**Background**

Injection moulding shops use take-out robots to lift parts from the press. Each new mould needs another gripper, and changing it by hand means unscrewing the tool, its hoses and its cables. We need the robot half of a pneumatic tool changer: a plate that stays on the arm, takes up a tool and connects its air and signals. The matching tool plates will be designed afterwards, to suit this half.

**Goals**

- Carry a 40 kg tool with its centre of mass 100 mm from the face, seated in steady carrying and held at 3 g, weight included.
- Take 150 N m of twist about the coupling axis.
- Draw in a tool that stands 1 mm off.
- Keep the tool on if the air fails.
- Pass six air or vacuum lines, each closing itself when no tool is on.
- Pass two groups of nine signals, 24 V and 3 A each.

**Constraints**

- Air: clean and dry, 0.4 to 0.7 MPa; load ratings apply at 0.5 MPa. All tube is 6 x 4 mm.
- Robot adapter: four M8 cap screws on 134 x 41 mm, and two 6 mm dowels 100 mm apart on the line of the lower screws. Its flat face covers our back.
- Cables: nine-way D-sub to IEC 60807-3, with 4-40 UNC jack posts.
- Size with fittings, without cable plugs: 200 x 115 mm, 65 mm deep. Mass: 1.8 kg at most.
- Dry moulding hall, several changes a day, regreasing allowed. The robot's controller interlocks release.
- 1,200 a year, at a manufacturing cost of EUR 320 or less.
- We are a small specialist machine shop with three-axis mills, lathes and grinders. Local suppliers offer casting, forging, sheet metal work, moulding, printing, heat treatment, plating, springs and electronics.

---

### What 40 kg does at the face

At 3 g the tool pulls with 40 × 10 × 3 = 1,200 N. With its centre 100 mm out, that tilts the joint with 120 N m; steady carrying gives 40 N m. Twist is a separate case. Two pins 110 mm apart share 150 N m as 150,000 / 110 = 1,364 N each.

### Choosing the layout

| Question | Chosen | Alternative, and why it loses |
|---|---|---|
| Lock | Balls driven out by a tapered cam | A hook pulled directly by the same 50 mm piston gives 982 N at 0.5 MPa, less than the 1,200 N peak |
| Cylinder | Bored into the body: 35 mm plus a 21 mm boss | Bolted on behind: boss 21, plate 35 for the port valves, stroke, piston head and floor 22.5, so 78.5 mm against 65 |
| Air ports | In the body's ends | End blocks only 15 mm thick, with barbs, make 205 mm against 200 |
| Signals | Flat contacts here, sprung probes in the tool | Probes here would wear with every tool; one failure stops them all |
| Body | Aluminium, about 0.78 kg | Steel brings the body alone to about 2.3 kg |

### Making a small piston clamp hard

The 50 mm bore pushes with 0.5 × 1,963 = 982 N. A 40 mm bore leaves too little for release: with the 32 mm rod, 0.4 MPa gives 181 N, only 46 N more than the 135 N spring. The 50 mm bore gives 464 N there.

Four 12 mm balls clamp on a 15° taper. The tool's ring will have a 45° seat, so air and spring together pull with 1,054 / tan 15° = 3.93 kN before friction. I expect 2.0 to 2.8 kN greased, to be tested.

Ahead of the taper, each ball climbs a 30° ramp, which moves it fast enough to draw the tool in over 1.5 mm. I estimate that a 40 kg tool needs 545 to 815 N on the cam; about 1,050 N is there at 0.5 MPa. Four 10 mm balls between the others come out early and catch a tool in mid-stroke. They carry nothing once locked.

The stroke is 13 mm. At its back end the lock balls can sink 1.15 mm inside the 49 mm boss.

Ball contact sets the steel. Hollow tracks of 8 mm radius fit the 6 mm ball radius better than a plain cone; I estimate 3.1 GPa at 0.7 MPa, against a static limit of 4.2. Cage and piston are therefore case hardened.

### When the air goes

A spring holds the cam forward with 72 N. If the cam still creeps back, each ball settles on a land parallel to the axis, 1.6 mm long between its blends, where it can't push the cam further. With a tool on, the cam stops about 1.5 mm short of its full stroke; from there the ball sinks 6 / cos 15° - 6 = 0.21 mm to the land, so the faces may part by 0.2 mm. The tool stays on without preload, and the robot must stop.

### Twist in the pins, seating on the body

Each 9.98 mm pin sits 10 mm deep in the body. A side load 2.5 mm above the face gives 3.4 N m / 98 mm³ = 35 MPa of bending at the face. The aluminium sees about 90 MPa at the lip of the seat, and the thread takes no side load.

The cage flange lies 0.3 mm behind the coupling face, the port seats 0.4 mm and the modules 0.2 mm. The tool seats on one milled surface.

Four M8 screws hold the cage. The lock's pull from air at 0.7 MPa, 5.1 kN, the piston's own push of 1.4 kN and the peak tilt together put about 2.8 kN in an upper screw, or 76 MPa. They have 14.9 mm of thread in aluminium.

### Ports that close on pressure and on vacuum

A poppet's O-ring closes on a cone. Line pressure helps it; vacuum pulls it open with roughly 2 N, so the spring gives 5.5 N when shut. The tool pushes the poppet back, with 2 mm available.

The seat is pressed in from the face. Valve, spring and guide come in from the back on a screwed plug, so a blocked valve can be cleaned without disturbing the seat.

### Pieces and how they are made

| Piece | Material | Process and what it asks |
|---|---|---|
| Body | 6061-T6 | Milled from plate, hard anodised. A casting would still need every bore machined |
| Ball cage | 16MnCr5 | Milled, turned, hardened, ground, nickel plated. Eight ball holes mean eight angular positions on a three-axis mill |
| Piston with cam | 16MnCr5 | Turned, milled, hardened, ground, nickel plated; tracks finish milled after hardening and polished by tumbling, since our grinder can't reach them |
| Locating pins | 16MnCr5 | Turned, milled, hardened, ground, nickel plated |
| Seats, poppets, plugs | Brass C360 | Turned from bar, nickel plated |
| Module housings, covers | PBT-GF30 V0 | Moulded, with draft |
| Boards | FR4 | Two layers, passive |
| Springs | Spring steel; stainless 304 | Coiled |
| Balls, O-rings, screws, fittings, contacts, sockets | Various | Bought |

The cost aim decides two of these. The anodised bore is the running surface, with no steel liner to make and fit. The housings are moulded because 2,400 a year can carry a mould, while milling would repeat every pocket and hole.

### Hoses and cables

Three barbs leave each end. Lock and release air enter through two push-in fittings on top, and the D-sub sockets also face up. No hose or cable crosses the adapter or the coupling face.

No hole may open where the piston seal runs. Release air enters a 52 mm mouth, which the seal stops short of; lock air comes through a channel in the cylinder floor.

### Assembly and service

1. Press in the port seats from the face, then screw in the loaded plugs from the back.
2. Load the rod seal and balls into the cage from inside, then slide in the piston with its dowel and seal.
3. Lay the flange seal and lock spring in the body, lower the cage and tighten its screws.
4. Fit pins and fittings, then the modules, built and soldered aside.

The cam is regreased from the front. The port valves need the plate off the robot.

### Check against the brief

| Target | Verdict |
|---|---|
| 40 kg, steady | 40 N m against about 70 N m before the faces part (2.0 kN × 36.6 mm); friction to be tested |
| 3 g peak | To be tested: I estimate that the cam isn't driven back below 140 N m. The faces open slightly above 70 N m |
| 150 N m twist | Met in pins and body: 35 and 90 MPa, or 50 and 130 with half the 3 g load on each pin as well, against yields of about 600 and 240 MPa |
| Draw-in from 1 mm | 1.5 mm by geometry; force to be tested. A badly greased lock needs about 0.6 MPa, above the rated 0.5, so regreasing must come before that state |
| Air failure | Tool stays on, with up to 0.2 mm of play; to be tested |
| 0.4 to 0.7 MPa | Release at 0.4 MPa has 464 N against 135 N of spring; freeing the taper to be tested. Draw-in there has 785 + 72 = 857 N against up to 815, a margin of only 5%, to be tested; if it fails, the ramp must be flatter |
| Six closing lines | Provided; leakage to be tested |
| Two × nine signals | Provided with 3 A contacts and sockets; heating to be tested |
| Adapter, tube and D-sub | Met: M8 clearance holes on 134 x 41 mm, 6 mm dowel holes 100 mm apart, fittings for 6 x 4 mm tube, nine-way sockets with 4-40 posts |
| Size | Met: 175 x 100 x 56 mm, limit 200 x 115 x 65 |
| Mass | Met: about 1.6 kg, limit 1.8 |
| EUR 320 | Not costed; prices and machine hours for 1,200 a year must be worked out before release. Served by the unlined cylinder, moulded housings and bought balls |

Some weak spots stay open. If only two balls carry, contact stress rises to an estimated 3.9 GPa, too near the limit; the tracks need a tolerance that makes all four carry. The cage's webs between ball holes narrow to 1.1 mm at the bore, so the case depth must leave them a tough core. One mounting counterbore on each side leaves 0.3 mm to a port recess; this rim seals no air, but if it chips, the counterbore must narrow. There is no wiper, so the lock depends on grease; a wear trial at several changes a day must set the regreasing interval.

The gravest I count as a need missed: no sensor tells the robot that the lock has closed, and an arm that moves off with it half closed can drop 40 kg. Before release, the lock must get a switch that holds the arm until the cam's taper has reached the balls. The taper reaches them 2.0 mm short of the full stroke, and with a tool on the cam stops at about 1.5 mm, so the switch has only 0.5 mm in which to act. Its place has to be worked out, as no hole may open where the piston seal runs; so do its sealing against 0.7 MPa and the way out for its cable. A trial must then show where it switches. The model doesn't have this switch yet.

design.py (build123d, millimetres) builds the pieces and their assembly, and ends with product, the parts list, where each made piece names the folder of its shop programs. Its other words: bodies: what moves as one, the first standing still; joins: how the copies of a body hold; joints: a tree, each at 0 in the pose drawn; holds_by: the pair that keeps a setting, or hand, or load; stops: copies that meet at the end of a range; followers: pushed along until they touch; springs: their two ends; order: each copy with the way it comes from, and how far; show: about six seconds of the product at work; stands: false if it is held, hung or bolted down; mounted: what a wall, door or bench holds; pushed: stays until it is moved on; part_of: the larger machine; yearly: how many are made in a year; spec: the ratings, loads, sizes and flows of such a product; drives: what moves each axis; tools: tool points with their payload. Part 1 of 2:

FILE: design.py
"""Pneumatic tool changer, robot half: ball lock, six self-closing air ports, two nine-way signal modules.

Each piece has X along the long side, Y toward the modules and Z out of the coupling face.
"""
import math

from build123d import *


# Body
BODY_W, BODY_H, BODY_T = 154, 82, 35
AXIS_HEIGHT = 37
BODY_TOP = BODY_H - AXIS_HEIGHT
BODY_CORNER, EDGE = 3, 0.4
POCKET_W, POCKET_H, POCKET_R = 93, 62, 6
NOTCH_W, NOTCH_DEPTH, NOTCH_END, NOTCH_R = 11, 8, -32, 2
RELIEF_X0, RELIEF_X1, RELIEF_DEPTH = 10, 60, 16
RELIEF_Y, RELIEF_R = 30, 9  # lower end of the weight reliefs in the back
MOUNT_X, MOUNT_YS = 67, (19.5, -21.5)
MOUNT_D, MOUNT_BORE_D, MOUNT_BORE_DEPTH = 9, 14, 8.5
LOCATOR_X, LOCATOR_Y, LOCATOR_D, LOCATOR_DEPTH = 50, -21.5, 6, 10  # H7 for the adapter's ISO 2338 dowels

# Threads and drills
TAP_DRILL = {2.5: 2.05, 5: 4.2, 6: 5, 8: 6.8, 10: 9}
PITCH = {2.5: 0.45, 3: 0.5, 5: 0.8, 6: 1, 8: 1.25, 10: 1}
DRILL_POINT = 118

# Cylinder; no hole opens in the bore that the piston seal touches
BORE_D, BORE_FLOOR, STROKE = 50, -31, 13
MOUTH_D, MOUTH_END, MOUTH_EDGE = 52, -10.8, 0.3  # takes the cage's pilot and the release passage; the piston seal passes 0.7 clear
BORE_LEAD, LEAD_ANGLE = 0.4, 30  # lead-in for the seals
FLANGE_SEAL, FLANGE_SEAL_D, FLANGE_SEAL_DEPTH = (53, 1.5), 56, 1.15  # O-ring bore x cord and its seat
PISTON_SEAL, ROD_SEAL = (46, 2), (32, 2)
GROOVE_W, PISTON_GROOVE_D, ROD_GROOVE_D = 2.7, 46.6, 35.3  # 15% and 16% squeeze
PISTON_GROOVE_Z, ROD_GROOVE_Z = -14.35, -8  # middles
RELEASE_Z, LOCK_Z = -6, -29.5
AIR_THREAD, AIR_TAP_DEPTH, RELEASE_DEPTH, LOCK_DEPTH = 5, 5, 7, 17.5  # M5 x 0.8 ports, which end short of the bore
PASSAGE_D, PASSAGE_SLANT, PASSAGE_PIVOT, PASSAGE_LENGTH = 2, 14, 3, 18  # for release air; it crosses its port's axis 3 deep
CHANNEL_W, CHANNEL_T, CHANNEL_FLOOR, CHANNEL_END = 20, 2, -32, 29  # for lock air; it undercuts the wall 1.3 behind the released seal groove

# Cage, piston and pins
NICKEL_UM = 12  # electroless; rod and pin shanks are ground that much smaller
# Cam, balls, rod, pins and all O-rings are assembled with NLGI 2 lithium EP grease that suits NBR; the cam is regreased from the front

# Ball cage
FLANGE_W, FLANGE_H, FLANGE_R, FLANGE_EDGE = 92, 61, 10, 0.5
FLANGE_T = 6  # from the coupling face to the flange's back
FLANGE_SINK = 0.3  # keeps its unground front behind the coupling face, so that the tool seats on the body
BOSS_D, BOSS_H, BOSS_CHAMFER, BOSS_ROOT = 49, 21, 3, 0.5
CAGE_BORE, CAGE_MOUTH = 32, 0.8
PILOT_D, PILOT_END, SPIGOT_D, SPIGOT_END = MOUTH_D - 0.03, -9.3, 47, -11
GREASE_D, GREASE_W, GREASE_Z = 33.5, 2, 1  # this groove greases the rod and traps dirt ahead of the guide and its seal
SCREW_X, SCREW_Y, SCREW_D, SCREW_HOLE_D, SCREW_SINK_D = 32, 16.5, 8, 9, 18
SCREW_HEAD_D, SCREW_HEAD_RIM, SCREW_KEY = 16, 0.4, 5  # DIN 7991
SCREW_L, SCREW_TAP_END, SCREW_DRILL_END = 20, -23, -27
SCREW_TOP = SCREW_HEAD_RIM - (SCREW_SINK_D - SCREW_HEAD_D) / 2 - FLANGE_SINK
BALL_Z, LOCK_BALL_D, CATCH_BALL_D = 10, 12, 10  # the large balls clamp; the small ones go out first and in last, and catch a tool only in mid-stroke
LOCK_ANGLES, CATCH_ANGLES = (45, 135, 225, 315), (0, 90, 180, 270)
BALL_PLAY, BALL_LIP, CATCH_SINK_D = 0.2, 0.3, 11.8  # each mouth is narrower than its ball
LIP_RADIUS = {LOCK_BALL_D: 23.55, CATCH_BALL_D: 22.3}  # from the axis to the back of the lip, which a loaded ball never reaches

# Piston with cam, locked
CAM_FRONT, LAND_D, CAM_EDGE = 20.5, 30.5, 0.5
RAMP_W, RAMP_CORNER, RAMP_FOOT = 12.6, 2.5, 9.4
RECESS_D, RECESS_DEPTH = 15.5, 11
RAMP_ANGLE, TAPER_ANGLE, LAND_END, GUIDE_D = 30, 15, 11.2, 31.95
FOOT_DEPTH = 1.2  # each ramp starts from a flat floor, whose knee keeps a released ball in its hole
NOSE_BLEND = 3  # between the land and the lead of the arms, which lifts the catch balls
# Each lock ball runs in a hollow track: up the ramp, over a blend, along the land and onto the locking taper.
TRACK_R, TRACK_DEPTH, TRACK_BLEND = 8, 0.3, 4  # contact pressure 3.1 GPa on the taper at 0.7 MPa, 2.8 on the blend under the payload
TRACK_LAND_FRONT, TRACK_LAND_END = 14.2, 11.5
# The tracks are finish milled and polished after the quench, not ground
TRACK_FLOOR = LAND_D / 2 - TRACK_DEPTH
RAMP, TAPER = math.radians(RAMP_ANGLE), math.radians(TAPER_ANGLE)
TAPER_END = LAND_END - (GUIDE_D - LAND_D) / 2 / math.tan(TAPER)
RAMP_END = TRACK_LAND_FRONT + (TRACK_BLEND + TRACK_DEPTH) * math.tan(RAMP / 2)
HEAD_D, HEAD_FRONT, HEAD_BACK, HEAD_EDGE = 49.8, -11.5, -17, 0.4
COLLAR_D, HEEL_D = 36, 29  # the stops at both ends leave the air room to get at the head
HEEL_END = BORE_FLOOR + STROKE
SPRING_BORE_D, SPRING_BORE_END, SPRING_SEAT_DEPTH = 24, 2.5, 1.5
LOCK_SPRING = {"wire": 2.2, "outer": 23, "active_coils": 5.5, "free_length": 50}  # 72 N locked, 135 N released
LOCK_SPRING_FOOT = BORE_FLOOR - SPRING_SEAT_DEPTH
LOCK_SPRING_L = SPRING_BORE_END - LOCK_SPRING_FOOT
DOWEL_D, DOWEL_L, DOWEL_RADIUS, DOWEL_ANGLE = 3, 20, 20.5, -22.5  # keeps the ramps under their balls
DOWEL_SEAT_D, DOWEL_SEAT_DEPTH, DOWEL_DRILL_D, DOWEL_DRILL_DEPTH = 2.97, 4.1, 2.85, 4.6  # blind, so that no air passes the head
DOWEL_WAY_D, DOWEL_WAY_END = 3.4, 5

# Locating pins
PIN_X, PIN_D, PIN_H, PIN_NOSE_D, PIN_CONE_Z, PIN_FLATS = 55, 9.98, 20.5, 6.6, 5, 8
PIN_SEAT_D, PIN_SEAT_CHAMFER = 10, 0.5
PIN_SEAT_DEPTH, PIN_THREAD, PIN_END = 10, 6, -21  # the seat takes the side load, not the thread
PIN_NECK_D, PIN_NECK_W, PIN_TAP_END, PIN_DRILL_END = 4.6, 2, -23, -26

# Air ports
PORT_X, PORT_YS, BARB_Z = 68.5, (36, 7, -8), -8
PORT_RECESS_D, SEAT_FLANGE_D, SEAT_FACE, SEAT_CONE_D, THROAT_D = 10.5, 10.2, -0.4, 7.6, 4.4
PORT_RECESS_DEPTH, PORT_LEAD = 1.4, 0.45
GLAND_D, GLAND_END, PORT_BORE_D, PORT_BORE_DEPTH = 8.9, -3.6, 8.5, 5.9  # the seat's press land passes clear of the bore that its ring seals on
SEAT_D, SEAT_LEAD, SEAT_END, SEAT_COLLAR_D = 8.56, 0.2, -5.8, 8.8  # pressed in from the face, driven out from the back
SEAT_SEAL, SEAT_GROOVE_D, SEAT_GROOVE = (7, 1), 7.3, (-2.2, -3.5)  # 4% stretch, 18% squeeze
THROAT_END, SEAT_NECK_D, SEAT_NECK_END, SEAT_BORE_D = -2.4, 5.2, -3.2, 7  # a 60 degree valve seat between neck and bore squeezes the poppet's ring 12%
NOSE_D = 3.6
POPPET_SEAL, POPPET_GROOVE_D, POPPET_GROOVE = (3, 1.5), 3.15, (-2.9, -4.5)  # 5% stretch
POPPET_LIP_D = 5  # stands above the middle of the ring, and less than its cord from the seat at any lift
POPPET_D, POPPET_BACK, STEM_D, STEM_END, POPPET_LIFT = 6.4, -5.3, 3.85, -21, 2  # the stem is in its guide before the spring bears
PORT_SPRING = {"wire": 0.5, "outer": 5.2, "active_coils": 5, "free_length": 12.5}  # 5.5 N shut, three times the pull of a vacuum line
PORT_SPRING_L = 7.3
PORT_SPRING_FOOT = POPPET_BACK - PORT_SPRING_L
# Poppet and spring go in from the back, on a screwed plug that guides the stem and seats the spring.
CHAMBER_D, CHAMBER_END, PLUG_TAP_END, PLUG_RECESS_D = 8, -18, -22.5, 12
PLUG_D, PLUG_FRONT, PLUG_CUP_D, STEM_HOLE_D, STEM_HOLE_EDGE = 7.9, -11, 5.5, 4, 0.15
PLUG_SEAL, PLUG_GROOVE_D, PLUG_GROOVE = (5.5, 1.5), 5.6, (-14.5, -16.5)  # 20% squeeze, behind the side port
PLUG_THREAD, PLUG_THREAD_FRONT, PLUG_NECK_D, PLUG_NECK_W = 10, -24, 8.6, 2  # M10 x 1
PLUG_HEAD_D, PLUG_SHOULDER, PLUG_END = 11.5, -32.5, -34.5
PLUG_KEY, PLUG_KEY_DEPTH, PLUG_PILOT_D, PLUG_PILOT_DEPTH = 5, 4, 5.1, 5
GASKET_D, GASKET_T, FITTING_THREAD_L = 7, 0.5, 4
BARB_HEX, BARB_HEX_H, BARB_L, BARB_D, BARB_NECK_D, BARB_BORE = 7, 2.4, 9.9, 5.1, 4.3, 2.6  # for 6 x 4 tube
PUSH_FOOT_D, PUSH_FOOT_H, PUSH_D, PUSH_H, TUBE_D, PUSH_KEY = 8, 3.5, 10, 12.8, 6, 2.5
COLLET_D, COLLET_GAP, COLLET_T = 7.8, 1.8, 1.7
COLLET_L, COLLET_CATCH = 4, 0.4

# Signal modules
MODULE_X, MODULE_W, MODULE_BOTTOM, MODULE_TOP, MODULE_DEPTH = 35, 30.8, 33.5, 55.6, 15
MODULE_SHOULDER, SHOULDER_R, EAR_T = 45.4, 2, 4
FACE_W = 31.2  # the face plate stands a little proud of the housing's sides
MODULE_SINK = 0.2  # keeps the moulding behind the coupling face
STEP_DEPTH = EAR_T + MODULE_SINK
STEP_X0, STEP_X1, STEP_Y, STEP_R, LOBE_R = 19.2, 60.5, 32, 5.5, 3.5
WELL_W, WELL_R = 21, 3
WELL_DEPTH, TRUNK_W, COVER_T, DRAFT = 17, 20.6, 1.5, 0.5
ROOM_W, ROOM_BOTTOM, ROOM_R, FRONT_WALL = 18.4, 34.8, 1, 3
HOUSING_BACK = COVER_T - MODULE_DEPTH
EAR_X, EAR_Y, EAR_BORE_D, EAR_BORE_DEPTH, EAR_HOLE_D, EAR_THREAD = 13, 38.5, 6.2, 2, 2.8, 2.5
EAR_SCREW_L, EAR_TAP_END, EAR_DRILL_END = 8, -11.2, -13
CONTACT_PITCH, CONTACT_ROWS, CONTACT_D = 3.6, ((43, 5), (38, 4)), 2.5
CONTACT_HEAD, CONTACT_SHANK_D, CONTACT_TAIL_D, CONTACT_L = 1, 1.5, 1, 9.8
CONTACT_BORE_D, CONTACT_HOLE_D = 2.7, 1.45  # the knurled shank is pressed in
UPPER_SCREW, LOWER_SCREW, COVER_PILOT_D = (12.5, 47.8), (7.2, 40.3), 1.35
COVER_SCREW_D, COVER_SCREW_L, COVER_HOLE_D, SPACER_D, PAD_D = 1.7, 12, 1.9, 3.5, 3.4
CORING_W, CORING_L, CORING_DEPTH, CORING_Z = 3.4, 2, 5, -3  # keeps the walls even
# D-sub socket to IEC 60807-3, shell size E, with 4-40 UNC jack posts
DSUB_Z, DSUB_FLANGE_W, DSUB_FLANGE_H, DSUB_FLANGE_T, POST_PITCH = -7.9, 30.8, 12.5, 1, 25
DSUB_SHELL_W, DSUB_SHELL_H, DSUB_SHELL_L, DSUB_SLANT = 16.3, 7.9, 6.2, 10
DSUB_PITCH, DSUB_ROW_GAP, DSUB_CORNER, DSUB_WALL, DSUB_WAY_D = 2.77, 2.84, 2.4, 0.4, 1.1
DSUB_REAR_W, DSUB_REAR_H, DSUB_REAR_L, DSUB_REAR_CORNER = 19.3, 10.7, 4.5, 3.5  # the standard's rear shell
DSUB_PLAY, CUP_D, CUP_L = 0.25, 1.2, 3.5
POST_HEX, POST_H, POST_BORE_D = 5, 6.5, 2.85
POST_THREAD, POST_L = 3, 6
INSERT_D, INSERT_L, INSERT_THREAD_L = 4, 6, 5.5  # moulded in; the posts clamp the socket's flange on brass, not on plastic
INSERT_WAIST_D, INSERT_WAIST_L = 3.6, 1.5
BOARD_W, BOARD_BOTTOM, BOARD_TOP, BOARD_T = 17.8, 35.3, 50.9, 1.6
BOARD_NOTCH_W, BOARD_HOLE_D = 2.2, 1.3
BOARD_FRONT, BOARD_BACK = DSUB_Z + BOARD_T / 2, DSUB_Z - BOARD_T / 2

SIDES = (-1, 1)
MOUNTS = [(s * MOUNT_X, y) for s in SIDES for y in MOUNT_YS]
LOCATORS = [(s * LOCATOR_X, LOCATOR_Y) for s in SIDES]
SCREWS = [(s * SCREW_X, t * SCREW_Y) for s in SIDES for t in SIDES]
PINS = [(s * PIN_X, 0) for s in SIDES]
PORTS = [(s * PORT_X, y) for s in SIDES for y in PORT_YS]
MODULES = [(s * MODULE_X, 0) for s in SIDES]
EARS = [(s * EAR_X, EAR_Y) for s in SIDES]
EAR_SCREWS = [(m + x, y) for m, _ in MODULES for x, y in EARS]
CONTACTS = [((k - (n - 1) / 2) * CONTACT_PITCH, y) for y, n in CONTACT_ROWS for k in range(n)]
UPPER_SCREWS = [(s * UPPER_SCREW[0], UPPER_SCREW[1]) for s in SIDES]
LOWER_SCREWS = [(s * LOWER_SCREW[0], LOWER_SCREW[1]) for s in SIDES]
POSTS = [(s * POST_PITCH / 2, 0) for s in SIDES]
DSUB_WAYS = [((k - (n - 1) / 2) * DSUB_PITCH, s * DSUB_ROW_GAP / 2) for s, n in ((1, 5), (-1, 4)) for k in range(n)]
DOWEL_AT = (DOWEL_RADIUS * math.cos(math.radians(DOWEL_ANGLE)), DOWEL_RADIUS * math.sin(math.radians(DOWEL_ANGLE)))
UP = (Align.CENTER, Align.CENTER, Align.MIN)
DOWN = (Align.CENTER, Align.CENTER, Align.MAX)
MODULE_DECK = Plane((0, MODULE_TOP, DSUB_Z), x_dir=(1, 0, 0), z_dir=(0, 1, 0))


def point_length(d):
    """Length of a twist drill's cone."""
    return d / 2 / math.tan(math.radians(DRILL_POINT / 2))


def lead_length(step):
    """Length of a seal's lead-in that is step deep."""
    return step / math.tan(math.radians(LEAD_ANGLE))


def ball_radius(d):
    """From the axis to the centre of a ball on the locking taper: a lock ball in its track, a catch ball on an arm."""
    land, end = (TRACK_FLOOR, TRACK_LAND_END) if d == LOCK_BALL_D else (LAND_D / 2, LAND_END)
    return land + (end - BALL_Z) * math.tan(TAPER) + d / 2 / math.cos(TAPER)


def ramp_line(sunk=0.0):
    """Foot, knee and run-out of a ramp as (radius, z); the floor of its track is sunk under the slope."""
    floor, end = CAM_FRONT - FOOT_DEPTH, RAMP_END - sunk / math.sin(RAMP)
    return [(RAMP_FOOT, floor), (LAND_D / 2 - (floor - end) * math.tan(RAMP), floor), (LAND_D / 2, end)]


def track_line():
    """Corners of a track's floor as (radius, z), from the cam's face to where the taper runs out of the guide."""
    corner, out = TRACK_LAND_FRONT + TRACK_BLEND * math.tan(RAMP / 2), CAGE_BORE / 2 + TRACK_DEPTH
    return [(TRACK_FLOOR - (CAM_FRONT - corner) * math.tan(RAMP), CAM_FRONT), (TRACK_FLOOR, corner), (TRACK_FLOOR, TRACK_LAND_END),
            (out, TRACK_LAND_END - (out - TRACK_FLOOR) / math.tan(TAPER))]


def half_section(points):
    """A face from (radius, z) points, to revolve about Z."""
    with BuildSketch(Plane.XZ) as section:
        with BuildLine():
            Polyline(points, close=True)
        make_face()
    return section.sketch


def drilling(d, depth, thread=None, thread_depth=0):
    """What a drill, and a tap after it, take out below z = 0."""
    mouth = [(thread / 2, 0), (thread / 2, -thread_depth), (d / 2, -thread_depth)] if thread else [(d / 2, 0)]
    with BuildPart() as hole:
        revolve(half_section([(0, 0), *mouth, (d / 2, -depth), (0, -depth - point_length(d))]), Axis.Z)
    return hole.part


def tapping(thread, tap_depth, drill_depth):
    return drilling(TAP_DRILL[thread], drill_depth, thread, tap_depth)


def side_port(side, y):
    """On an end of the body, looking outward."""
    return Plane((side * BODY_W / 2, y, BARB_Z), x_dir=(0, 1, 0), z_dir=(side, 0, 0))


def top_port(z):
    """On the top of the body, looking outward."""
    return Plane((0, BODY_TOP, z), x_dir=(1, 0, 0), z_dir=(0, 1, 0))


def radial(angle, radius):
    """In the plane of the balls, looking outward."""
    way = Vector(1, 0, 0).rotate(Axis.Z, angle)
    return Plane(way * radius + Vector(0, 0, BALL_Z), x_dir=(0, 0, 1), z_dir=way)


def module_step():
    """The shallow seat of the right-hand module; it runs out through the top edge."""
    with BuildSketch() as step:
        with Locations((STEP_X0, STEP_Y)):
            Rectangle(STEP_X1 - STEP_X0, BODY_TOP - STEP_Y + STEP_R, align=Align.MIN)
        fillet(step.vertices().group_by(Axis.Y)[0].sort_by(Axis.X)[-1], STEP_R)
        with Locations((STEP_X0, STEP_Y + LOBE_R)):
            Circle(LOBE_R)
    return step.sketch


def make_body():
    with BuildPart() as body:
        with BuildSketch() as outline:
            with Locations((0, BODY_H / 2 - AXIS_HEIGHT)):
                Rectangle(BODY_W, BODY_H)
            chamfer(outline.vertices(), BODY_CORNER)
        extrude(amount=-BODY_T)
        chamfer(body.faces().filter_by(Axis.Z).edges(), EDGE)

        # Flange pocket; the notch opens it to the bottom edge and goes on deeper outside it
        with BuildSketch():
            RectangleRounded(POCKET_W, POCKET_H, POCKET_R)
            Rectangle(NOTCH_W, AXIS_HEIGHT, align=(Align.CENTER, Align.MAX))
        extrude(amount=-FLANGE_T, mode=Mode.SUBTRACT)
        with BuildSketch():
            with Locations((0, NOTCH_END)):
                RectangleRounded(NOTCH_W, AXIS_HEIGHT + NOTCH_END + 2 * NOTCH_R, NOTCH_R, align=(Align.CENTER, Align.MAX))
        extrude(amount=-NOTCH_DEPTH, mode=Mode.SUBTRACT)

        # Cylinder, with its wider mouth and the seats of flange seal and lock spring
        seal_floor, mouth = -FLANGE_T - FLANGE_SEAL_DEPTH, MOUTH_D / 2
        revolve(half_section([
            (0, -FLANGE_T), (FLANGE_SEAL_D / 2, -FLANGE_T), (FLANGE_SEAL_D / 2, seal_floor), (mouth + MOUTH_EDGE, seal_floor),
            (mouth, seal_floor - MOUTH_EDGE), (mouth, MOUTH_END), (BORE_D / 2, MOUTH_END - lead_length(mouth - BORE_D / 2)),
            (BORE_D / 2, BORE_FLOOR), (SPRING_BORE_D / 2, BORE_FLOOR), (SPRING_BORE_D / 2, LOCK_SPRING_FOOT),
            (0, LOCK_SPRING_FOOT)]), Axis.Z, mode=Mode.SUBTRACT)
        with Locations(SCREWS):
            add(tapping(SCREW_D, -SCREW_TAP_END, -SCREW_DRILL_END), mode=Mode.SUBTRACT)

        # Module seats
        with BuildSketch():
            add(module_step())
            mirror(about=Plane.YZ)
        extrude(amount=-STEP_DEPTH, mode=Mode.SUBTRACT)
        with BuildSketch():
            with Locations([(x, STEP_Y) for x, _ in MODULES]):
                RectangleRounded(WELL_W, BODY_TOP - STEP_Y + 2 * WELL_R, WELL_R, align=(Align.CENTER, Align.MIN))
        extrude(amount=-WELL_DEPTH, mode=Mode.SUBTRACT)
        with Locations(EAR_SCREWS):
            add(tapping(EAR_THREAD, -EAR_TAP_END, -EAR_DRILL_END), mode=Mode.SUBTRACT)

        # Back: weight reliefs and dowel holes
        with BuildSketch(Plane.XY.offset(-BODY_T)):
            with Locations([(s * (RELIEF_X0 + RELIEF_X1) / 2, RELIEF_Y) for s in SIDES]):
                RectangleRounded(RELIEF_X1 - RELIEF_X0, BODY_TOP - RELIEF_Y + 2 * RELIEF_R, RELIEF_R, align=(Align.CENTER, Align.MIN))
        extrude(amount=RELIEF_DEPTH, mode=Mode.SUBTRACT)
        with Locations([Location((x, y, -BODY_T), (180, 0, 0)) for x, y in LOCATORS]):
            add(drilling(LOCATOR_D, LOCATOR_DEPTH), mode=Mode.SUBTRACT)

        # Mounting holes and pin seats
        with Locations(MOUNTS):
            CounterBoreHole(MOUNT_D / 2, MOUNT_BORE_D / 2, MOUNT_BORE_DEPTH, BODY_T)
        with Locations(PINS):
            CounterSinkHole(PIN_SEAT_D / 2, PIN_SEAT_D / 2 + PIN_SEAT_CHAMFER, PIN_SEAT_DEPTH, 90)
            add(tapping(PIN_THREAD, -PIN_TAP_END, -PIN_DRILL_END), mode=Mode.SUBTRACT)

        # Valve chambers, open to the face for the seat and to the back for the plug; each has its own port in the end of the body
        recess, gland, core = -PORT_RECESS_DEPTH, GLAND_D / 2, TAP_DRILL[PLUG_THREAD] / 2
        chamber = revolve(half_section([
            (0, 0), (PORT_RECESS_D / 2, 0), (PORT_RECESS_D / 2, recess), (gland + PORT_LEAD, recess), (gland, recess - lead_length(PORT_LEAD)),
            (gland, GLAND_END), (PORT_BORE_D / 2, GLAND_END), (PORT_BORE_D / 2, -PORT_BORE_DEPTH), (CHAMBER_D / 2, -PORT_BORE_DEPTH),
            (CHAMBER_D / 2, CHAMBER_END), (core, CHAMBER_END - lead_length(core - CHAMBER_D / 2)), (core, PLUG_TAP_END),
            (PLUG_THREAD / 2, PLUG_TAP_END), (PLUG_THREAD / 2, PLUG_SHOULDER), (PLUG_RECESS_D / 2, PLUG_SHOULDER),
            (PLUG_RECESS_D / 2, -BODY_T), (0, -BODY_T)]), Axis.Z, mode=Mode.PRIVATE)
        with Locations(PORTS):
            add(chamber, mode=Mode.SUBTRACT)
        with Locations([side_port(s, y) for s in SIDES for y in PORT_YS]):
            Cylinder(AIR_THREAD / 2, BODY_W / 2 - PORT_X - CHAMBER_D / 4, align=DOWN, mode=Mode.SUBTRACT)

        # Release air slants past the flange pocket into the mouth; lock air comes through a channel in the floor
        for z, depth in ((RELEASE_Z, RELEASE_DEPTH), (LOCK_Z, LOCK_DEPTH)):
            with Locations(top_port(z)):
                add(tapping(AIR_THREAD, AIR_TAP_DEPTH, depth), mode=Mode.SUBTRACT)
        with Locations(top_port(RELEASE_Z).offset(-PASSAGE_PIVOT).rotated((PASSAGE_SLANT, 0, 0))):
            Cylinder(PASSAGE_D / 2, PASSAGE_LENGTH, align=DOWN, mode=Mode.SUBTRACT)
        with BuildSketch(Plane.XY.offset(CHANNEL_FLOOR)):
            with Locations((0, CHANNEL_END / 2 - CHANNEL_W / 4)):
                SlotOverall(CHANNEL_END + CHANNEL_W / 2, CHANNEL_W, rotation=90)
        extrude(amount=CHANNEL_T, mode=Mode.SUBTRACT)
    return body.part


def make_ball_cage():
    with BuildPart() as cage:
        with BuildSketch(Plane.XY.offset(-FLANGE_SINK)):
            RectangleRounded(FLANGE_W, FLANGE_H, FLANGE_R)
        extrude(amount=FLANGE_SINK - FLANGE_T)
        chamfer(cage.edges().group_by(Axis.Z)[-1], FLANGE_EDGE)

        # Boss in front, pilot and spigot behind
        revolve(half_section([
            (0, BOSS_H), (BOSS_D / 2 - BOSS_CHAMFER, BOSS_H), (BOSS_D / 2, BOSS_H - BOSS_CHAMFER), (BOSS_D / 2, -FLANGE_T),
            (PILOT_D / 2, -FLANGE_T), (PILOT_D / 2, PILOT_END + EDGE), (PILOT_D / 2 - EDGE, PILOT_END),
            (SPIGOT_D / 2, PILOT_END), (SPIGOT_D / 2, SPIGOT_END), (0, SPIGOT_END)]), Axis.Z)
        for z, d in ((-FLANGE_SINK, BOSS_D), (-FLANGE_T, PILOT_D)):
            fillet(cage.edges().filter_by(GeomType.CIRCLE).filter_by(lambda e: math.isclose(e.arc_center.Z, z) and math.isclose(e.radius, d / 2)), BOSS_ROOT)

        # Bore, with the grooves for rod seal and grease
        bore, front, back = CAGE_BORE / 2, ROD_GROOVE_Z + GROOVE_W / 2, ROD_GROOVE_Z - GROOVE_W / 2
        revolve(half_section([
            (0, BOSS_H), (bore + CAGE_MOUTH, BOSS_H), (bore, BOSS_H - CAGE_MOUTH), (bore, front), (ROD_GROOVE_D / 2, front),
            (ROD_GROOVE_D / 2, back), (bore, back), (bore, SPIGOT_END + lead_length(BORE_LEAD)), (bore + BORE_LEAD, SPIGOT_END),
            (0, SPIGOT_END)]), Axis.Z, mode=Mode.SUBTRACT)
        with Locations((0, 0, GREASE_Z)):
            Cylinder(GREASE_D / 2, GREASE_W, mode=Mode.SUBTRACT)

        # Ball holes, each with a lip at its outer mouth
        for d, angles in ((LOCK_BALL_D, LOCK_ANGLES), (CATCH_BALL_D, CATCH_ANGLES)):
            with Locations([radial(a, LIP_RADIUS[d]) for a in angles]):
                Cylinder((d + BALL_PLAY) / 2, LIP_RADIUS[d] - CAGE_BORE / 2 + d / 4, align=DOWN, mode=Mode.SUBTRACT)
                Cylinder((d - BALL_LIP) / 2, d / 2, align=UP, mode=Mode.SUBTRACT)
        with Locations([radial(a, BOSS_D / 2) for a in CATCH_ANGLES]):
            Cone(0, CATCH_SINK_D / 2, CATCH_SINK_D / 2, align=DOWN, mode=Mode.SUBTRACT)

        with Locations([(x, y, -FLANGE_SINK) for x, y in SCREWS]):
            CounterSinkHole(SCREW_HOLE_D / 2, SCREW_SINK_D / 2, FLANGE_T, 90)
        with Locations(Location((*DOWEL_AT, SPIGOT_END), (180, 0, 0))):
            add(drilling(DOWEL_WAY_D, DOWEL_WAY_END - SPIGOT_END), mode=Mode.SUBTRACT)
    return cage.part


def ramp():
    """What the end mill takes out of the cam for one approach ramp, on the +X side."""
    foot, knee, end = (Vector(r, 0, z) for r, z in ramp_line())
    with BuildPart() as cut:
        for start, way in ((foot, Vector(0, 0, FOOT_DEPTH)), (knee, end - knee)):
            with BuildSketch(Plane(start)):
                RectangleRounded(RAMP_W, RAMP_W, RAMP_CORNER, align=(Align.MIN, Align.CENTER))
            extrude(amount=way.length, dir=way.normalized())
    return cut.part


def track():
    """What the ball mill takes out for one track, on the +X side."""
    with BuildPart() as cut:
        with BuildLine(Plane.XZ) as floor:
            FilletPolyline(track_line(), radius=(TRACK_BLEND, TRACK_R))
        with BuildSketch(Plane(floor.line @ 0, x_dir=(math.cos(RAMP), 0, math.sin(RAMP)), z_dir=floor.line % 0)):
            Circle(TRACK_R, align=(Align.MIN, Align.CENTER))
            Rectangle(TRACK_R / 4, 2 * TRACK_R, align=(Align.MIN, Align.CENTER), mode=Mode.INTERSECT)
        sweep(path=floor.line)
    return cut.part


def make_piston():
    """Piston, rod and cam in one."""
    head, front, back = HEAD_D / 2, PISTON_GROOVE_Z + GROOVE_W / 2, PISTON_GROOVE_Z - GROOVE_W / 2
    nose = CAM_FRONT - CAM_EDGE / math.tan(RAMP)
    with BuildPart() as piston:
        revolve(half_section([
            (0, CAM_FRONT), (LAND_D / 2 - CAM_EDGE, CAM_FRONT), (LAND_D / 2, nose), (LAND_D / 2, LAND_END),
            (GUIDE_D / 2, TAPER_END), (GUIDE_D / 2, SPIGOT_END), (COLLAR_D / 2, SPIGOT_END), (COLLAR_D / 2, HEAD_FRONT),
            (head - HEAD_EDGE, HEAD_FRONT), (head, HEAD_FRONT - HEAD_EDGE), (head, front), (PISTON_GROOVE_D / 2, front),
            (PISTON_GROOVE_D / 2, back), (head, back), (head, HEAD_BACK + HEAD_EDGE), (head - HEAD_EDGE, HEAD_BACK),
            (HEEL_D / 2, HEAD_BACK), (HEEL_D / 2, HEEL_END), (SPRING_BORE_D / 2 + EDGE, HEEL_END), (SPRING_BORE_D / 2, HEEL_END + EDGE),
            (SPRING_BORE_D / 2, SPRING_BORE_END), (0, SPRING_BORE_END)]), Axis.Z)
        fillet(piston.edges().filter_by(GeomType.CIRCLE).group_by(Axis.Z)[-2], NOSE_BLEND)
        with Locations((0, 0, CAM_FRONT)):
            add(drilling(RECESS_D, RECESS_DEPTH), mode=Mode.SUBTRACT)
        with PolarLocations(0, len(LOCK_ANGLES), LOCK_ANGLES[0]):
            add(ramp(), mode=Mode.SUBTRACT)
            add(track(), mode=Mode.SUBTRACT)
        with Locations((*DOWEL_AT, HEAD_FRONT)):
            CounterBoreHole(DOWEL_DRILL_D / 2, DOWEL_SEAT_D / 2, DOWEL_SEAT_DEPTH, DOWEL_DRILL_DEPTH)
    return piston.part


def pin_nose():
    """Where the cone of the locating pin meets its ball nose, as (radius, z)."""
    nose, run = PIN_NOSE_D / 2, PIN_H - PIN_NOSE_D / 2 - PIN_CONE_Z
    slope = math.atan2(PIN_D / 2, run) - math.asin(nose / math.hypot(PIN_D / 2, run))
    return nose * math.cos(slope), PIN_H - nose + nose * math.sin(slope)


def make_locating_pin():
    pin, thread, neck_end, tip = PIN_D / 2, PIN_THREAD / 2, -PIN_SEAT_DEPTH - PIN_NECK_W, (PIN_THREAD - PIN_NECK_D) / 2
    with BuildPart() as locating_pin:
        with BuildSketch(Plane.XZ):
            with BuildLine():
                Polyline((0, PIN_H), (0, PIN_END), (thread - tip, PIN_END), (thread, PIN_END + tip), (thread, neck_end),
                         (PIN_NECK_D / 2, neck_end), (PIN_NECK_D / 2, -PIN_SEAT_DEPTH), (pin - EDGE, -PIN_SEAT_DEPTH),
                         (pin, EDGE - PIN_SEAT_DEPTH), (pin, PIN_CONE_Z), pin_nose())
                RadiusArc(pin_nose(), (0, PIN_H), -PIN_NOSE_D / 2)
            make_face()
        revolve(axis=Axis.Z)
        # Spanner flats
        with Locations([(s * (PIN_FLATS + PIN_D) / 2, 0, PIN_CONE_Z) for s in SIDES]):
            Box(PIN_D, PIN_D, PIN_H, align=UP, mode=Mode.SUBTRACT)
    return locating_pin.part


def make_port_seat():
    """The outer cone takes the tool half's rubber bush, the inner one the poppet's ring."""
    front, back = SEAT_GROOVE
    with BuildPart() as seat:
        revolve(half_section([
            (SEAT_CONE_D / 2, SEAT_FACE), (SEAT_FLANGE_D / 2, SEAT_FACE), (SEAT_FLANGE_D / 2, -PORT_RECESS_DEPTH),
            (SEAT_COLLAR_D / 2, -PORT_RECESS_DEPTH), (SEAT_COLLAR_D / 2, front), (SEAT_GROOVE_D / 2, front), (SEAT_GROOVE_D / 2, back),
            (SEAT_D / 2, back), (SEAT_D / 2, SEAT_END + lead_length(SEAT_LEAD)), (SEAT_D / 2 - SEAT_LEAD, SEAT_END),
            (SEAT_BORE_D / 2, SEAT_END), (SEAT_BORE_D / 2, SEAT_NECK_END - lead_length((SEAT_BORE_D - SEAT_NECK_D) / 2)),
            (SEAT_NECK_D / 2, SEAT_NECK_END), (SEAT_NECK_D / 2, THROAT_END), (THROAT_D / 2, THROAT_END),
            (THROAT_D / 2, SEAT_FACE - (SEAT_CONE_D - THROAT_D) / 2)]), Axis.Z)
    return seat.part


def make_poppet():
    """Its lip stops behind the throat; its head shields the ring from the flow."""
    nose, lip, root, head, stem = (d / 2 for d in (NOSE_D, POPPET_LIP_D, POPPET_GROOVE_D, POPPET_D, STEM_D))
    front, back = POPPET_GROOVE
    with BuildPart() as poppet:
        with BuildSketch(Plane.XZ):
            with BuildLine():
                Polyline((0, SEAT_FACE), (0, STEM_END), (stem - EDGE, STEM_END), (stem, STEM_END + EDGE), (stem, POPPET_BACK),
                         (head, POPPET_BACK), (head, back), (root, back), (root, front), (lip, front), (lip, THROAT_END),
                         (nose, THROAT_END), (nose, SEAT_FACE - nose))
                RadiusArc((nose, SEAT_FACE - nose), (0, SEAT_FACE), -nose)
            make_face()
        revolve(axis=Axis.Z)
    return poppet.part


def make_port_plug():
    """The floor of its guide ends the poppet's lift."""
    nose, screw, head, guide = (d / 2 for d in (PLUG_D, PLUG_THREAD, PLUG_HEAD_D, STEM_HOLE_D))
    (front, back), neck, neck_front, floor = PLUG_GROOVE, PLUG_NECK_D / 2, PLUG_SHOULDER + PLUG_NECK_W, STEM_END - POPPET_LIFT
    with BuildPart() as plug:
        revolve(half_section([
            (0, floor), (guide, floor), (guide, PORT_SPRING_FOOT - STEM_HOLE_EDGE), (guide + STEM_HOLE_EDGE, PORT_SPRING_FOOT),
            (PLUG_CUP_D / 2, PORT_SPRING_FOOT), (PLUG_CUP_D / 2, PLUG_FRONT), (nose - BORE_LEAD, PLUG_FRONT),
            (nose, PLUG_FRONT - lead_length(BORE_LEAD)), (nose, front), (PLUG_GROOVE_D / 2, front), (PLUG_GROOVE_D / 2, back), (nose, back),
            (nose, PLUG_THREAD_FRONT), (neck, PLUG_THREAD_FRONT), (screw, PLUG_THREAD_FRONT + neck - screw), (screw, neck_front),
            (neck, neck_front), (neck, PLUG_SHOULDER), (head, PLUG_SHOULDER), (head, PLUG_END + EDGE), (head - EDGE, PLUG_END),
            (0, PLUG_END)]), Axis.Z)
        # Hexagon socket, broached in a pilot hole
        with Locations(Location((0, 0, PLUG_END), (180, 0, 0))):
            add(drilling(PLUG_PILOT_D, PLUG_PILOT_DEPTH), mode=Mode.SUBTRACT)
        with BuildSketch(Plane.XY.offset(PLUG_END)):
            RegularPolygon(PLUG_KEY / 2, 6, major_radius=False)
        extrude(amount=PLUG_KEY_DEPTH, mode=Mode.SUBTRACT)
    return plug.part


def coil(sizes, length):
    with BuildPart() as spring:
        Cylinder(sizes["outer"] / 2, length, align=UP)
        Hole(sizes["outer"] / 2 - sizes["wire"])
    return spring.part


def make_lock_spring():
    return coil(LOCK_SPRING, LOCK_SPRING_L)


def make_port_spring():
    return coil(PORT_SPRING, PORT_SPRING_L)


def module_outline(top, inset=0.0):
    """A module from behind: the trunk lies in the body's well, the shoulders over its top edge."""
    with BuildSketch() as outline:
        with Locations((0, MODULE_SHOULDER + inset)):
            Rectangle(MODULE_W - 2 * inset, top - MODULE_SHOULDER - inset, align=(Align.CENTER, Align.MIN))
        with Locations((0, MODULE_BOTTOM + inset)):
            Rectangle(TRUNK_W - 2 * inset, MODULE_SHOULDER - MODULE_BOTTOM, align=(Align.CENTER, Align.MIN))
        bottom, shoulders = outline.vertices().group_by(Axis.Y)[:2]
        fillet([*bottom, *(v for v in shoulders if abs(v.X) > TRUNK_W / 2)], SHOULDER_R - inset)
        fillet([v for v in outline.vertices() if abs(v.X) < TRUNK_W / 2 + 0.1 and math.isclose(v.Y, MODULE_SHOULDER + inset)], ROOM_R / 2 + inset)
    return outline.sketch


def deck_cores():
    """The coring under the socket's flange, and the pocket for its rear shell, which slides in from the back."""
    slant, corner = math.radians(DSUB_SLANT), DSUB_REAR_CORNER + DSUB_PLAY
    front, length = DSUB_REAR_H / 2 + DSUB_PLAY, MODULE_DEPTH - COVER_T
    narrow = DSUB_REAR_W / 2 + DSUB_PLAY + corner * (1 / math.tan(math.pi / 4 - slant / 2) - 1) - 2 * front * math.tan(slant)
    with BuildPart() as cores:
        with BuildSketch(MODULE_DECK) as pocket:
            with Locations((0, length / 2 - front)):
                Trapezoid(2 * (narrow + length * math.tan(slant)), length, 90 - DSUB_SLANT, rotation=180)
            fillet(pocket.vertices().group_by(Axis.Y)[0], DSUB_CORNER)
        extrude(amount=-DSUB_REAR_L - DSUB_PLAY, taper=DRAFT)
        with BuildSketch(MODULE_DECK):
            with Locations([(x, DSUB_Z - CORING_Z) for x, _ in POSTS]):
                RectangleRounded(CORING_W, CORING_L, ROOM_R / 2)
        extrude(amount=-CORING_DEPTH, taper=2 * DRAFT)
    return cores.part


def insert_outside():
    """Two knurled bands with a waist between them; the knurls are left plain"""
    outer, waist, band = INSERT_D / 2, INSERT_WAIST_D / 2, (INSERT_L - INSERT_WAIST_L) / 2
    with BuildPart() as outside:
        revolve(half_section([(0, 0), (outer, 0), (outer, -band), (waist, -band), (waist, band - INSERT_L), (outer, band - INSERT_L),
                              (outer, -INSERT_L), (0, -INSERT_L)]), Axis.Z)
    return outside.part


def make_module_housing():
    """Drawn toward its back; a side core forms the deck for the socket and carries the two inserts."""
    with BuildPart() as housing:
        extrude(module_outline(MODULE_TOP + 1), HOUSING_BACK, taper=DRAFT)
        with BuildSketch():
            with Locations((0, MODULE_BOTTOM)):
                Rectangle(FACE_W, MODULE_TOP + 1 - MODULE_BOTTOM, align=(Align.CENTER, Align.MIN))
        extrude(amount=-EAR_T, taper=DRAFT)

        # Room for board and socket, with two pads under the board
        with BuildSketch(Plane.XY.offset(HOUSING_BACK)):
            with Locations((0, ROOM_BOTTOM)):
                RectangleRounded(ROOM_W, MODULE_TOP + 3 - ROOM_BOTTOM, ROOM_R, align=(Align.CENTER, Align.MIN))
        extrude(amount=-HOUSING_BACK - FRONT_WALL, taper=DRAFT, mode=Mode.SUBTRACT)
        with BuildSketch(Plane.XY.offset(-FRONT_WALL)):
            with Locations([(s * (LOWER_SCREW[0] + PAD_D / 8), LOWER_SCREW[1]) for s in SIDES]):
                SlotCenterToCenter(PAD_D / 4, PAD_D)
        extrude(amount=BOARD_FRONT + FRONT_WALL, taper=DRAFT)
        split(bisect_by=MODULE_DECK, keep=Keep.BOTTOM)

        with Locations(CONTACTS):
            CounterBoreHole(CONTACT_HOLE_D / 2, CONTACT_BORE_D / 2, CONTACT_HEAD, FRONT_WALL)
        with Locations(EARS):
            CounterBoreHole(EAR_HOLE_D / 2, EAR_BORE_D / 2, EAR_BORE_DEPTH, EAR_T)
        with Locations(UPPER_SCREWS + LOWER_SCREWS):
            Hole(COVER_PILOT_D / 2)
        with Locations([(x, y, BOARD_FRONT) for x, y in UPPER_SCREWS]):
            Cylinder(COVER_HOLE_D / 2, BOARD_FRONT - HOUSING_BACK, align=DOWN, mode=Mode.SUBTRACT)

        add(deck_cores(), mode=Mode.SUBTRACT)
        with Locations(MODULE_DECK), Locations(POSTS):
            add(insert_outside(), mode=Mode.SUBTRACT)
    return housing.part


def make_module_cover():
    """Its two spacers press the board onto the housing's pads."""
    with BuildPart() as cover:
        with BuildSketch(Plane.XY.offset(HOUSING_BACK)):
            add(module_outline(MODULE_TOP, -HOUSING_BACK * math.tan(math.radians(DRAFT))))
        extrude(amount=-COVER_T)
        with BuildSketch(Plane.XY.offset(HOUSING_BACK)):
            with Locations(LOWER_SCREWS):
                Circle(SPACER_D / 2)
        extrude(amount=BOARD_BACK - HOUSING_BACK, taper=DRAFT)
        with Locations(UPPER_SCREWS + LOWER_SCREWS):
            Hole(COVER_HOLE_D / 2, MODULE_DEPTH)
    return cover.part


def make_module_board():
    """Joins the nine contacts one for one to the socket, whose solder cups straddle its top edge."""
    with BuildPart() as board:
        with BuildSketch():
            with Locations((0, BOARD_BOTTOM)):
                Rectangle(BOARD_W, BOARD_TOP - BOARD_BOTTOM, align=(Align.CENTER, Align.MIN))
            with Locations([(s * (LOWER_SCREW[0] + BOARD_NOTCH_W), LOWER_SCREW[1]) for s in SIDES]):
                SlotCenterToCenter(2 * BOARD_NOTCH_W, BOARD_NOTCH_W, mode=Mode.SUBTRACT)
            with Locations(CONTACTS):
                Circle(BOARD_HOLE_D / 2, mode=Mode.SUBTRACT)
        extrude(amount=BOARD_T)
    return board.part


# Bought parts


def make_contact():
    with BuildPart() as contact:
        Cylinder(CONTACT_D / 2, CONTACT_HEAD, align=DOWN)
        Cylinder(CONTACT_SHANK_D / 2, -BOARD_FRONT, align=DOWN)  # knurled where it is pressed in
        Cylinder(CONTACT_TAIL_D / 2, CONTACT_L, align=DOWN)
    return contact.part


def d_shape(width, height, radius):
    """The D of a D-sub shell, its wide side toward +Y."""
    with BuildSketch() as shape:
        overhang = radius * (1 / math.tan(math.radians(45 - DSUB_SLANT / 2)) - 1)
        Trapezoid(width + 2 * overhang, height, 90 - DSUB_SLANT, rotation=180)
        fillet(shape.vertices(), radius)
    return shape.sketch


def shell_inside():
    return d_shape(DSUB_SHELL_W - 2 * DSUB_WALL, DSUB_SHELL_H - 2 * DSUB_WALL, DSUB_CORNER - DSUB_WALL)


def rear_inside():
    return d_shape(DSUB_REAR_W - 2 * DSUB_WALL, DSUB_REAR_H - 2 * DSUB_WALL, DSUB_REAR_CORNER - DSUB_WALL)


def make_dsub_shell():
    with BuildPart() as shell:
        with BuildSketch():
            RectangleRounded(DSUB_FLANGE_W, DSUB_FLANGE_H, 1)
            with Locations(POSTS):
                Circle(POST_THREAD / 2 + 0.05, mode=Mode.SUBTRACT)
        extrude(amount=DSUB_FLANGE_T)
        extrude(d_shape(DSUB_SHELL_W, DSUB_SHELL_H, DSUB_CORNER), DSUB_FLANGE_T + DSUB_SHELL_L)
        extrude(shell_inside(), DSUB_FLANGE_T + DSUB_SHELL_L, mode=Mode.SUBTRACT)
        extrude(d_shape(DSUB_REAR_W, DSUB_REAR_H, DSUB_REAR_CORNER), -DSUB_REAR_L)
        extrude(rear_inside(), -DSUB_REAR_L, mode=Mode.SUBTRACT)
    return shell.part


def make_dsub_insert():
    with BuildPart() as insert:
        extrude(shell_inside(), DSUB_FLANGE_T + DSUB_SHELL_L)
        extrude(rear_inside(), -DSUB_REAR_L)
        with Locations([(x, y, -DSUB_REAR_L) for x, y in DSUB_WAYS]):
            Cylinder(CUP_D / 2, CUP_L, align=DOWN)
        with Locations([(x, y, DSUB_FLANGE_T + DSUB_SHELL_L) for x, y in DSUB_WAYS]):
            Hole(DSUB_WAY_D / 2, DSUB_SHELL_L)
    return insert.part


def make_jack_post():
    with BuildPart() as post:
        with BuildSketch():
            RegularPolygon(POST_HEX / 2, 6, major_radius=False, rotation=30)
        extrude(amount=POST_H)
        revolve(half_section([(POST_HEX / 2, POST_H), (POST_HEX, POST_H), (POST_HEX, POST_H - POST_HEX / 4)]), Axis.Z, mode=Mode.SUBTRACT)
        Cylinder(POST_THREAD / 2, POST_L, align=DOWN)
        with Locations((0, 0, POST_H)):
            Hole(POST_BORE_D / 2, POST_H - 1.5)
    return post.part


def make_post_insert():
    with BuildPart() as insert:
        add(insert_outside())
        Cylinder(POST_THREAD / 2, INSERT_THREAD_L, align=DOWN, mode=Mode.SUBTRACT)
    return insert.part


def make_hose_barb():
    neck, barb = BARB_NECK_D / 2, BARB_D / 2
    with BuildPart() as hose_barb:
        with BuildSketch():
            RegularPolygon(BARB_HEX / 2, 6, major_radius=False)
        extrude(amount=BARB_HEX_H)
        revolve(half_section([(0, 0), (neck, 0), (neck, BARB_L - 5), (barb - 0.1, BARB_L - 5), (neck, BARB_L - 2.6), (barb, BARB_L - 2.6),
                              (barb, BARB_L - 1.6), (neck - 0.3, BARB_L), (0, BARB_L)]), Axis.Z)
        Cylinder(AIR_THREAD / 2, FITTING_THREAD_L, align=DOWN)
        Hole(BARB_BORE / 2)
    return hose_barb.part


def make_push_in_fitting():
    with BuildPart() as fitting:
        Cylinder(PUSH_FOOT_D / 2, PUSH_FOOT_H, align=UP)
        with Locations((0, 0, PUSH_FOOT_H)):
            Cylinder(PUSH_D / 2, PUSH_H - PUSH_FOOT_H, align=UP)
        chamfer(fitting.edges().filter_by(GeomType.CIRCLE).group_by(SortBy.RADIUS)[-1], 0.3)
        Cylinder(AIR_THREAD / 2, FITTING_THREAD_L, align=DOWN)
        with Locations((0, 0, PUSH_H)):
            CounterBoreHole(TUBE_D / 2, COLLET_D / 2, COLLET_L, PUSH_H - 1.5)
        with Locations((0, 0, PUSH_H - COLLET_L)):
            Cylinder(COLLET_D / 2 + COLLET_CATCH, 1, align=UP, mode=Mode.SUBTRACT)
        # Socket for the key, which is the air way too
        with BuildSketch():
            RegularPolygon(PUSH_KEY / 2, 6, major_radius=False)
        extrude(amount=FITTING_THREAD_L, both=True, mode=Mode.SUBTRACT)
    return fitting.part

def make_release_collar():
    with BuildPart() as collar:
        with Locations((0, 0, PUSH_H + COLLET_GAP)):
            Cylinder(PUSH_D / 2, COLLET_T, align=UP)
            chamfer(collar.edges().filter_by(GeomType.CIRCLE), 0.3)
            Cylinder(COLLET_D / 2, COLLET_GAP + COLLET_L, align=DOWN)
        with Locations((0, 0, PUSH_H - COLLET_L)):
            Cylinder(COLLET_D / 2 + COLLET_CATCH, 1, align=UP)
            Hole(TUBE_D / 2 + 0.1, PUSH_H)
    return collar.part


def make_gasket():
    with BuildPart() as gasket:
        Cylinder(GASKET_D / 2, GASKET_T, align=UP)
        Hole(AIR_THREAD / 2)
    return gasket.part


def make_flange_screw():
    head, shank = SCREW_HEAD_D / 2, SCREW_D / 2
    with BuildPart() as screw:
        revolve(half_section([(0, 0), (head, 0), (head, -SCREW_HEAD_RIM), (shank, shank - head - SCREW_HEAD_RIM), (shank, 0.8 - SCREW_L),
                              (shank - 0.8, -SCREW_L), (0, -SCREW_L)]), Axis.Z)
        with BuildSketch():
            RegularPolygon(SCREW_KEY / 2, 6, major_radius=False)
        extrude(amount=-3.5, mode=Mode.SUBTRACT)
    return screw.part


def pan_screw(d, length, head_d, head_h, point_d, point_l):
    """Pan head with a cross recess."""
    with BuildPart() as screw:
        Cylinder(head_d / 2, head_h, align=UP)
        fillet(screw.edges().sort_by(Axis.Z)[-1], 0.55 * head_h)
        revolve(half_section([(0, 0), (d / 2, 0), (d / 2, point_l - length), (point_d / 2, -length), (0, -length)]), Axis.Z)
        with BuildSketch(Plane.XY.offset(head_h)):
            Rectangle(0.55 * head_d, 0.12 * head_d)
            Rectangle(0.12 * head_d, 0.55 * head_d)
        extrude(amount=-0.55 * head_h, mode=Mode.SUBTRACT)
    return screw.part


def make_module_screw():
    return pan_screw(EAR_THREAD, EAR_SCREW_L, 4.5, 1.7, 1.9, 0.3)


def make_cover_screw():
    return pan_screw(COVER_SCREW_D, COVER_SCREW_L, 3.2, 1.4, 0.3, 1.4)


def make_guide_dowel():
    with BuildPart() as dowel:
        Cylinder(DOWEL_D / 2, DOWEL_L, align=UP)
        chamfer(dowel.edges().filter_by(GeomType.CIRCLE), 0.3)
    return dowel.part


def ball(d):
    with BuildPart() as steel_ball:
        Sphere(d / 2)
    return steel_ball.part


def o_ring(bore, cord):
    with BuildPart() as ring:
        Torus((bore + cord) / 2, cord / 2)
    return ring.part


STAND = Location((0, 0, AXIS_HEIGHT), (90, 0, 0))
BARB_PLACES = [side_port(s, y).location for s in SIDES for y in PORT_YS]
PUSH_PLACES = [top_port(z).location for z in (RELEASE_Z, LOCK_Z)]
ON_GASKET = Pos(0, 0, GASKET_T)
SEAT_SEAL_Z, POPPET_SEAL_Z, PLUG_SEAL_Z = (sum(groove) / 2 for groove in (SEAT_GROOVE, POPPET_GROOVE, PLUG_GROOVE))

if __name__ == "__main__":
    locating_pin, flange_screw, lock_ball, catch_ball = make_locating_pin(), make_flange_screw(), ball(LOCK_BALL_D), ball(CATCH_BALL_D)
    port_seat, poppet, port_spring, port_plug = make_port_seat(), make_poppet(), make_port_spring(), make_port_plug()
    seat_seal, poppet_seal, plug_seal = o_ring(*SEAT_SEAL), o_ring(*POPPET_SEAL), o_ring(*PLUG_SEAL)
    gasket, hose_barb, push_in_fitting, release_collar = make_gasket(), make_hose_barb(), make_push_in_fitting(), make_release_collar()
    housing, cover, board, contact = make_module_housing(), make_module_cover(), make_module_board(), make_contact()
    dsub_shell, dsub_insert, jack_post, post_insert = make_dsub_shell(), make_dsub_insert(), make_jack_post(), make_post_insert()
    module_screw, cover_screw = make_module_screw(), make_cover_screw()
    modules = [STAND * Pos(x, y, -MODULE_SINK) for x, y in MODULES]
    assembly = Compound(children=[
        STAND * make_body(),  # Body-1
        STAND * make_ball_cage(),  # Ball cage-1
        STAND * make_piston(),  # Piston-1
        STAND * Pos(*DOWEL_AT, HEAD_FRONT - DOWEL_SEAT_DEPTH) * make_guide_dowel(),  # Guide dowel-1
        STAND * Pos(0, 0, LOCK_SPRING_FOOT) * make_lock_spring(),  # Lock spring-1
        STAND * Pos(0, 0, PISTON_GROOVE_Z) * o_ring(*PISTON_SEAL),  # Piston seal-1
        STAND * Pos(0, 0, ROD_GROOVE_Z) * o_ring(*ROD_SEAL),  # Rod seal-1
        STAND * Pos(0, 0, -FLANGE_T - FLANGE_SEAL_DEPTH / 2) * o_ring(*FLANGE_SEAL),  # Flange seal-1
        *[STAND * radial(a, ball_radius(LOCK_BALL_D)).location * lock_ball for a in LOCK_ANGLES],  # Lock ball
        *[STAND * radial(a, ball_radius(CATCH_BALL_D)).location * catch_ball for a in CATCH_ANGLES],  # Catch ball
        *[STAND * Pos(x, y, SCREW_TOP) * flange_screw for x, y in SCREWS],  # Flange screw
        *[STAND * Pos(x, y) * locating_pin for x, y in PINS],  # Locating pin
        *[STAND * Pos(x, y) * port_seat for x, y in PORTS],  # Port seat
        *[STAND * Pos(x, y, SEAT_SEAL_Z) * seat_seal for x, y in PORTS],  # Seat seal
        *[STAND * Pos(x, y) * poppet for x, y in PORTS],  # Poppet
        *[STAND * Pos(x, y, POPPET_SEAL_Z) * poppet_seal for x, y in PORTS],  # Poppet seal
        *[STAND * Pos(x, y, PORT_SPRING_FOOT) * port_spring for x, y in PORTS],  # Port spring
        *[STAND * Pos(x, y) * port_plug for x, y in PORTS],  # Port plug
        *[STAND * Pos(x, y, PLUG_SEAL_Z) * plug_seal for x, y in PORTS],  # Plug seal
        *[STAND * place * gasket for place in BARB_PLACES + PUSH_PLACES],  # Gasket
        *[STAND * place * ON_GASKET * hose_barb for place in BARB_PLACES],  # Hose barb
        *[STAND * place * ON_GASKET * push_in_fitting for place in PUSH_PLACES],  # Push-in fitting
        *[STAND * place * ON_GASKET * release_collar for place in PUSH_PLACES],  # Release collar
        *[m * housing for m in modules],  # Module housing
        *[m * MODULE_DECK.location * Pos(x, y) * post_insert for m in modules for x, y in POSTS],  # Post insert
        *[m * cover for m in modules],  # Module cover
        *[m * Pos(0, 0, BOARD_BACK) * board for m in modules],  # Module board
        *[m * Pos(x, y) * contact for m in modules for x, y in CONTACTS],  # Contact
        *[m * MODULE_DECK.location * dsub_shell for m in modules],  # D-sub shell
        *[m * MODULE_DECK.location * dsub_insert for m in modules],  # D-sub insert
        *[m * MODULE_DECK.location * Pos(x, y, DSUB_FLANGE_T) * jack_post for m in modules for x, y in POSTS],  # Jack post
        *[m * Location((x, y, -MODULE_DEPTH), (180, 0, 0)) * cover_screw for m in modules for x, y in UPPER_SCREWS + LOWER_SCREWS],  # Cover screw
        *[STAND * Pos(x, y, -MODULE_SINK - EAR_BORE_DEPTH) * module_screw for x, y in EAR_SCREWS],  # Module screw
    ])


def at(x, y, z):
    """A point of the changer, as it stands."""
    return [x, -z, y + AXIS_HEIGHT]


def outward(angle):
    return [math.cos(math.radians(angle)), 0, math.sin(math.radians(angle))]


def thread(male, d, start, end):
    return {"male": male, "d": d, "pitch": PITCH[d], "from": list(start), "to": list(end)}


def copies(name, count, first=1):
    return [f"{name}-{k}" for k in range(first, first + count)]


def ball_travel(d):
    """Inward until it lies on the withdrawn cam, outward until it meets its lip."""
    radius, z = ramp_line(TRACK_DEPTH)[1] if d == LOCK_BALL_D else (LAND_D / 2 - CAM_EDGE, CAM_FRONT)
    inmost = radius + math.sqrt((d / 2) ** 2 - (BALL_Z + STROKE - z) ** 2)
    outmost = LIP_RADIUS[d] - math.sqrt((d / 2) ** 2 - ((d - BALL_LIP) / 2) ** 2)
    return [round(inmost - ball_radius(d), 2), round(outmost - ball_radius(d), 2)]


def valve_steps(k):
    """The empty seat is pressed in from the face; the rest of valve k is built on its plug and screwed in from the back."""
    return [
        {"group": f"seat {k}", "steps": [{"put": [f"Port seat-{k}"]}, {"put": [f"Seat seal-{k}"], "from": BACK, "travel": 6}]},
        {"put": [f"@seat {k}"], "from": FRONT, "travel": 12},
        {"group": f"valve {k}", "steps": [
            {"put": [f"Port plug-{k}"]},
            {"put": [f"Plug seal-{k}"], "from": FRONT, "travel": 8},
            {"put": [f"Port spring-{k}"], "from": FRONT, "travel": 10},
            {"put": [f"Poppet-{k}"], "from": FRONT, "travel": 20},
            {"put": [f"Poppet seal-{k}"], "from": FRONT, "travel": 8}]},
        {"put": [f"@valve {k}"], "from": BACK, "travel": 40},
    ]


def module_steps(k):
    """Building module k aside."""
    n, screws = len(CONTACTS), len(UPPER_SCREWS + LOWER_SCREWS)
    return [
        {"put": copies("Post insert", len(POSTS), 2 * k - 1)},
        {"put": [f"Module housing-{k}"], "from": [0, 0, -1], "travel": 10},
        {"put": copies("Contact", n, n * (k - 1) + 1), "from": FRONT, "travel": 15},
        {"group": f"socket {k}", "steps": [{"put": [f"D-sub shell-{k}", f"D-sub insert-{k}"]}, {"put": [f"Module board-{k}"], "from": [0, 0, -1], "travel": 10}]},
        {"put": [f"@socket {k}"], "from": BACK, "travel": 20},
        {"put": copies("Jack post", 2, 2 * k - 1), "from": TOP, "travel": 15},
        {"put": [f"Module cover-{k}"], "from": BACK, "travel": 12},
        {"put": copies("Cover screw", screws, screws * (k - 1) + 1), "from": BACK, "travel": 18},
    ]


FRONT, BACK, TOP = [0, -1, 0], [0, 1, 0], [0, 0, 1]
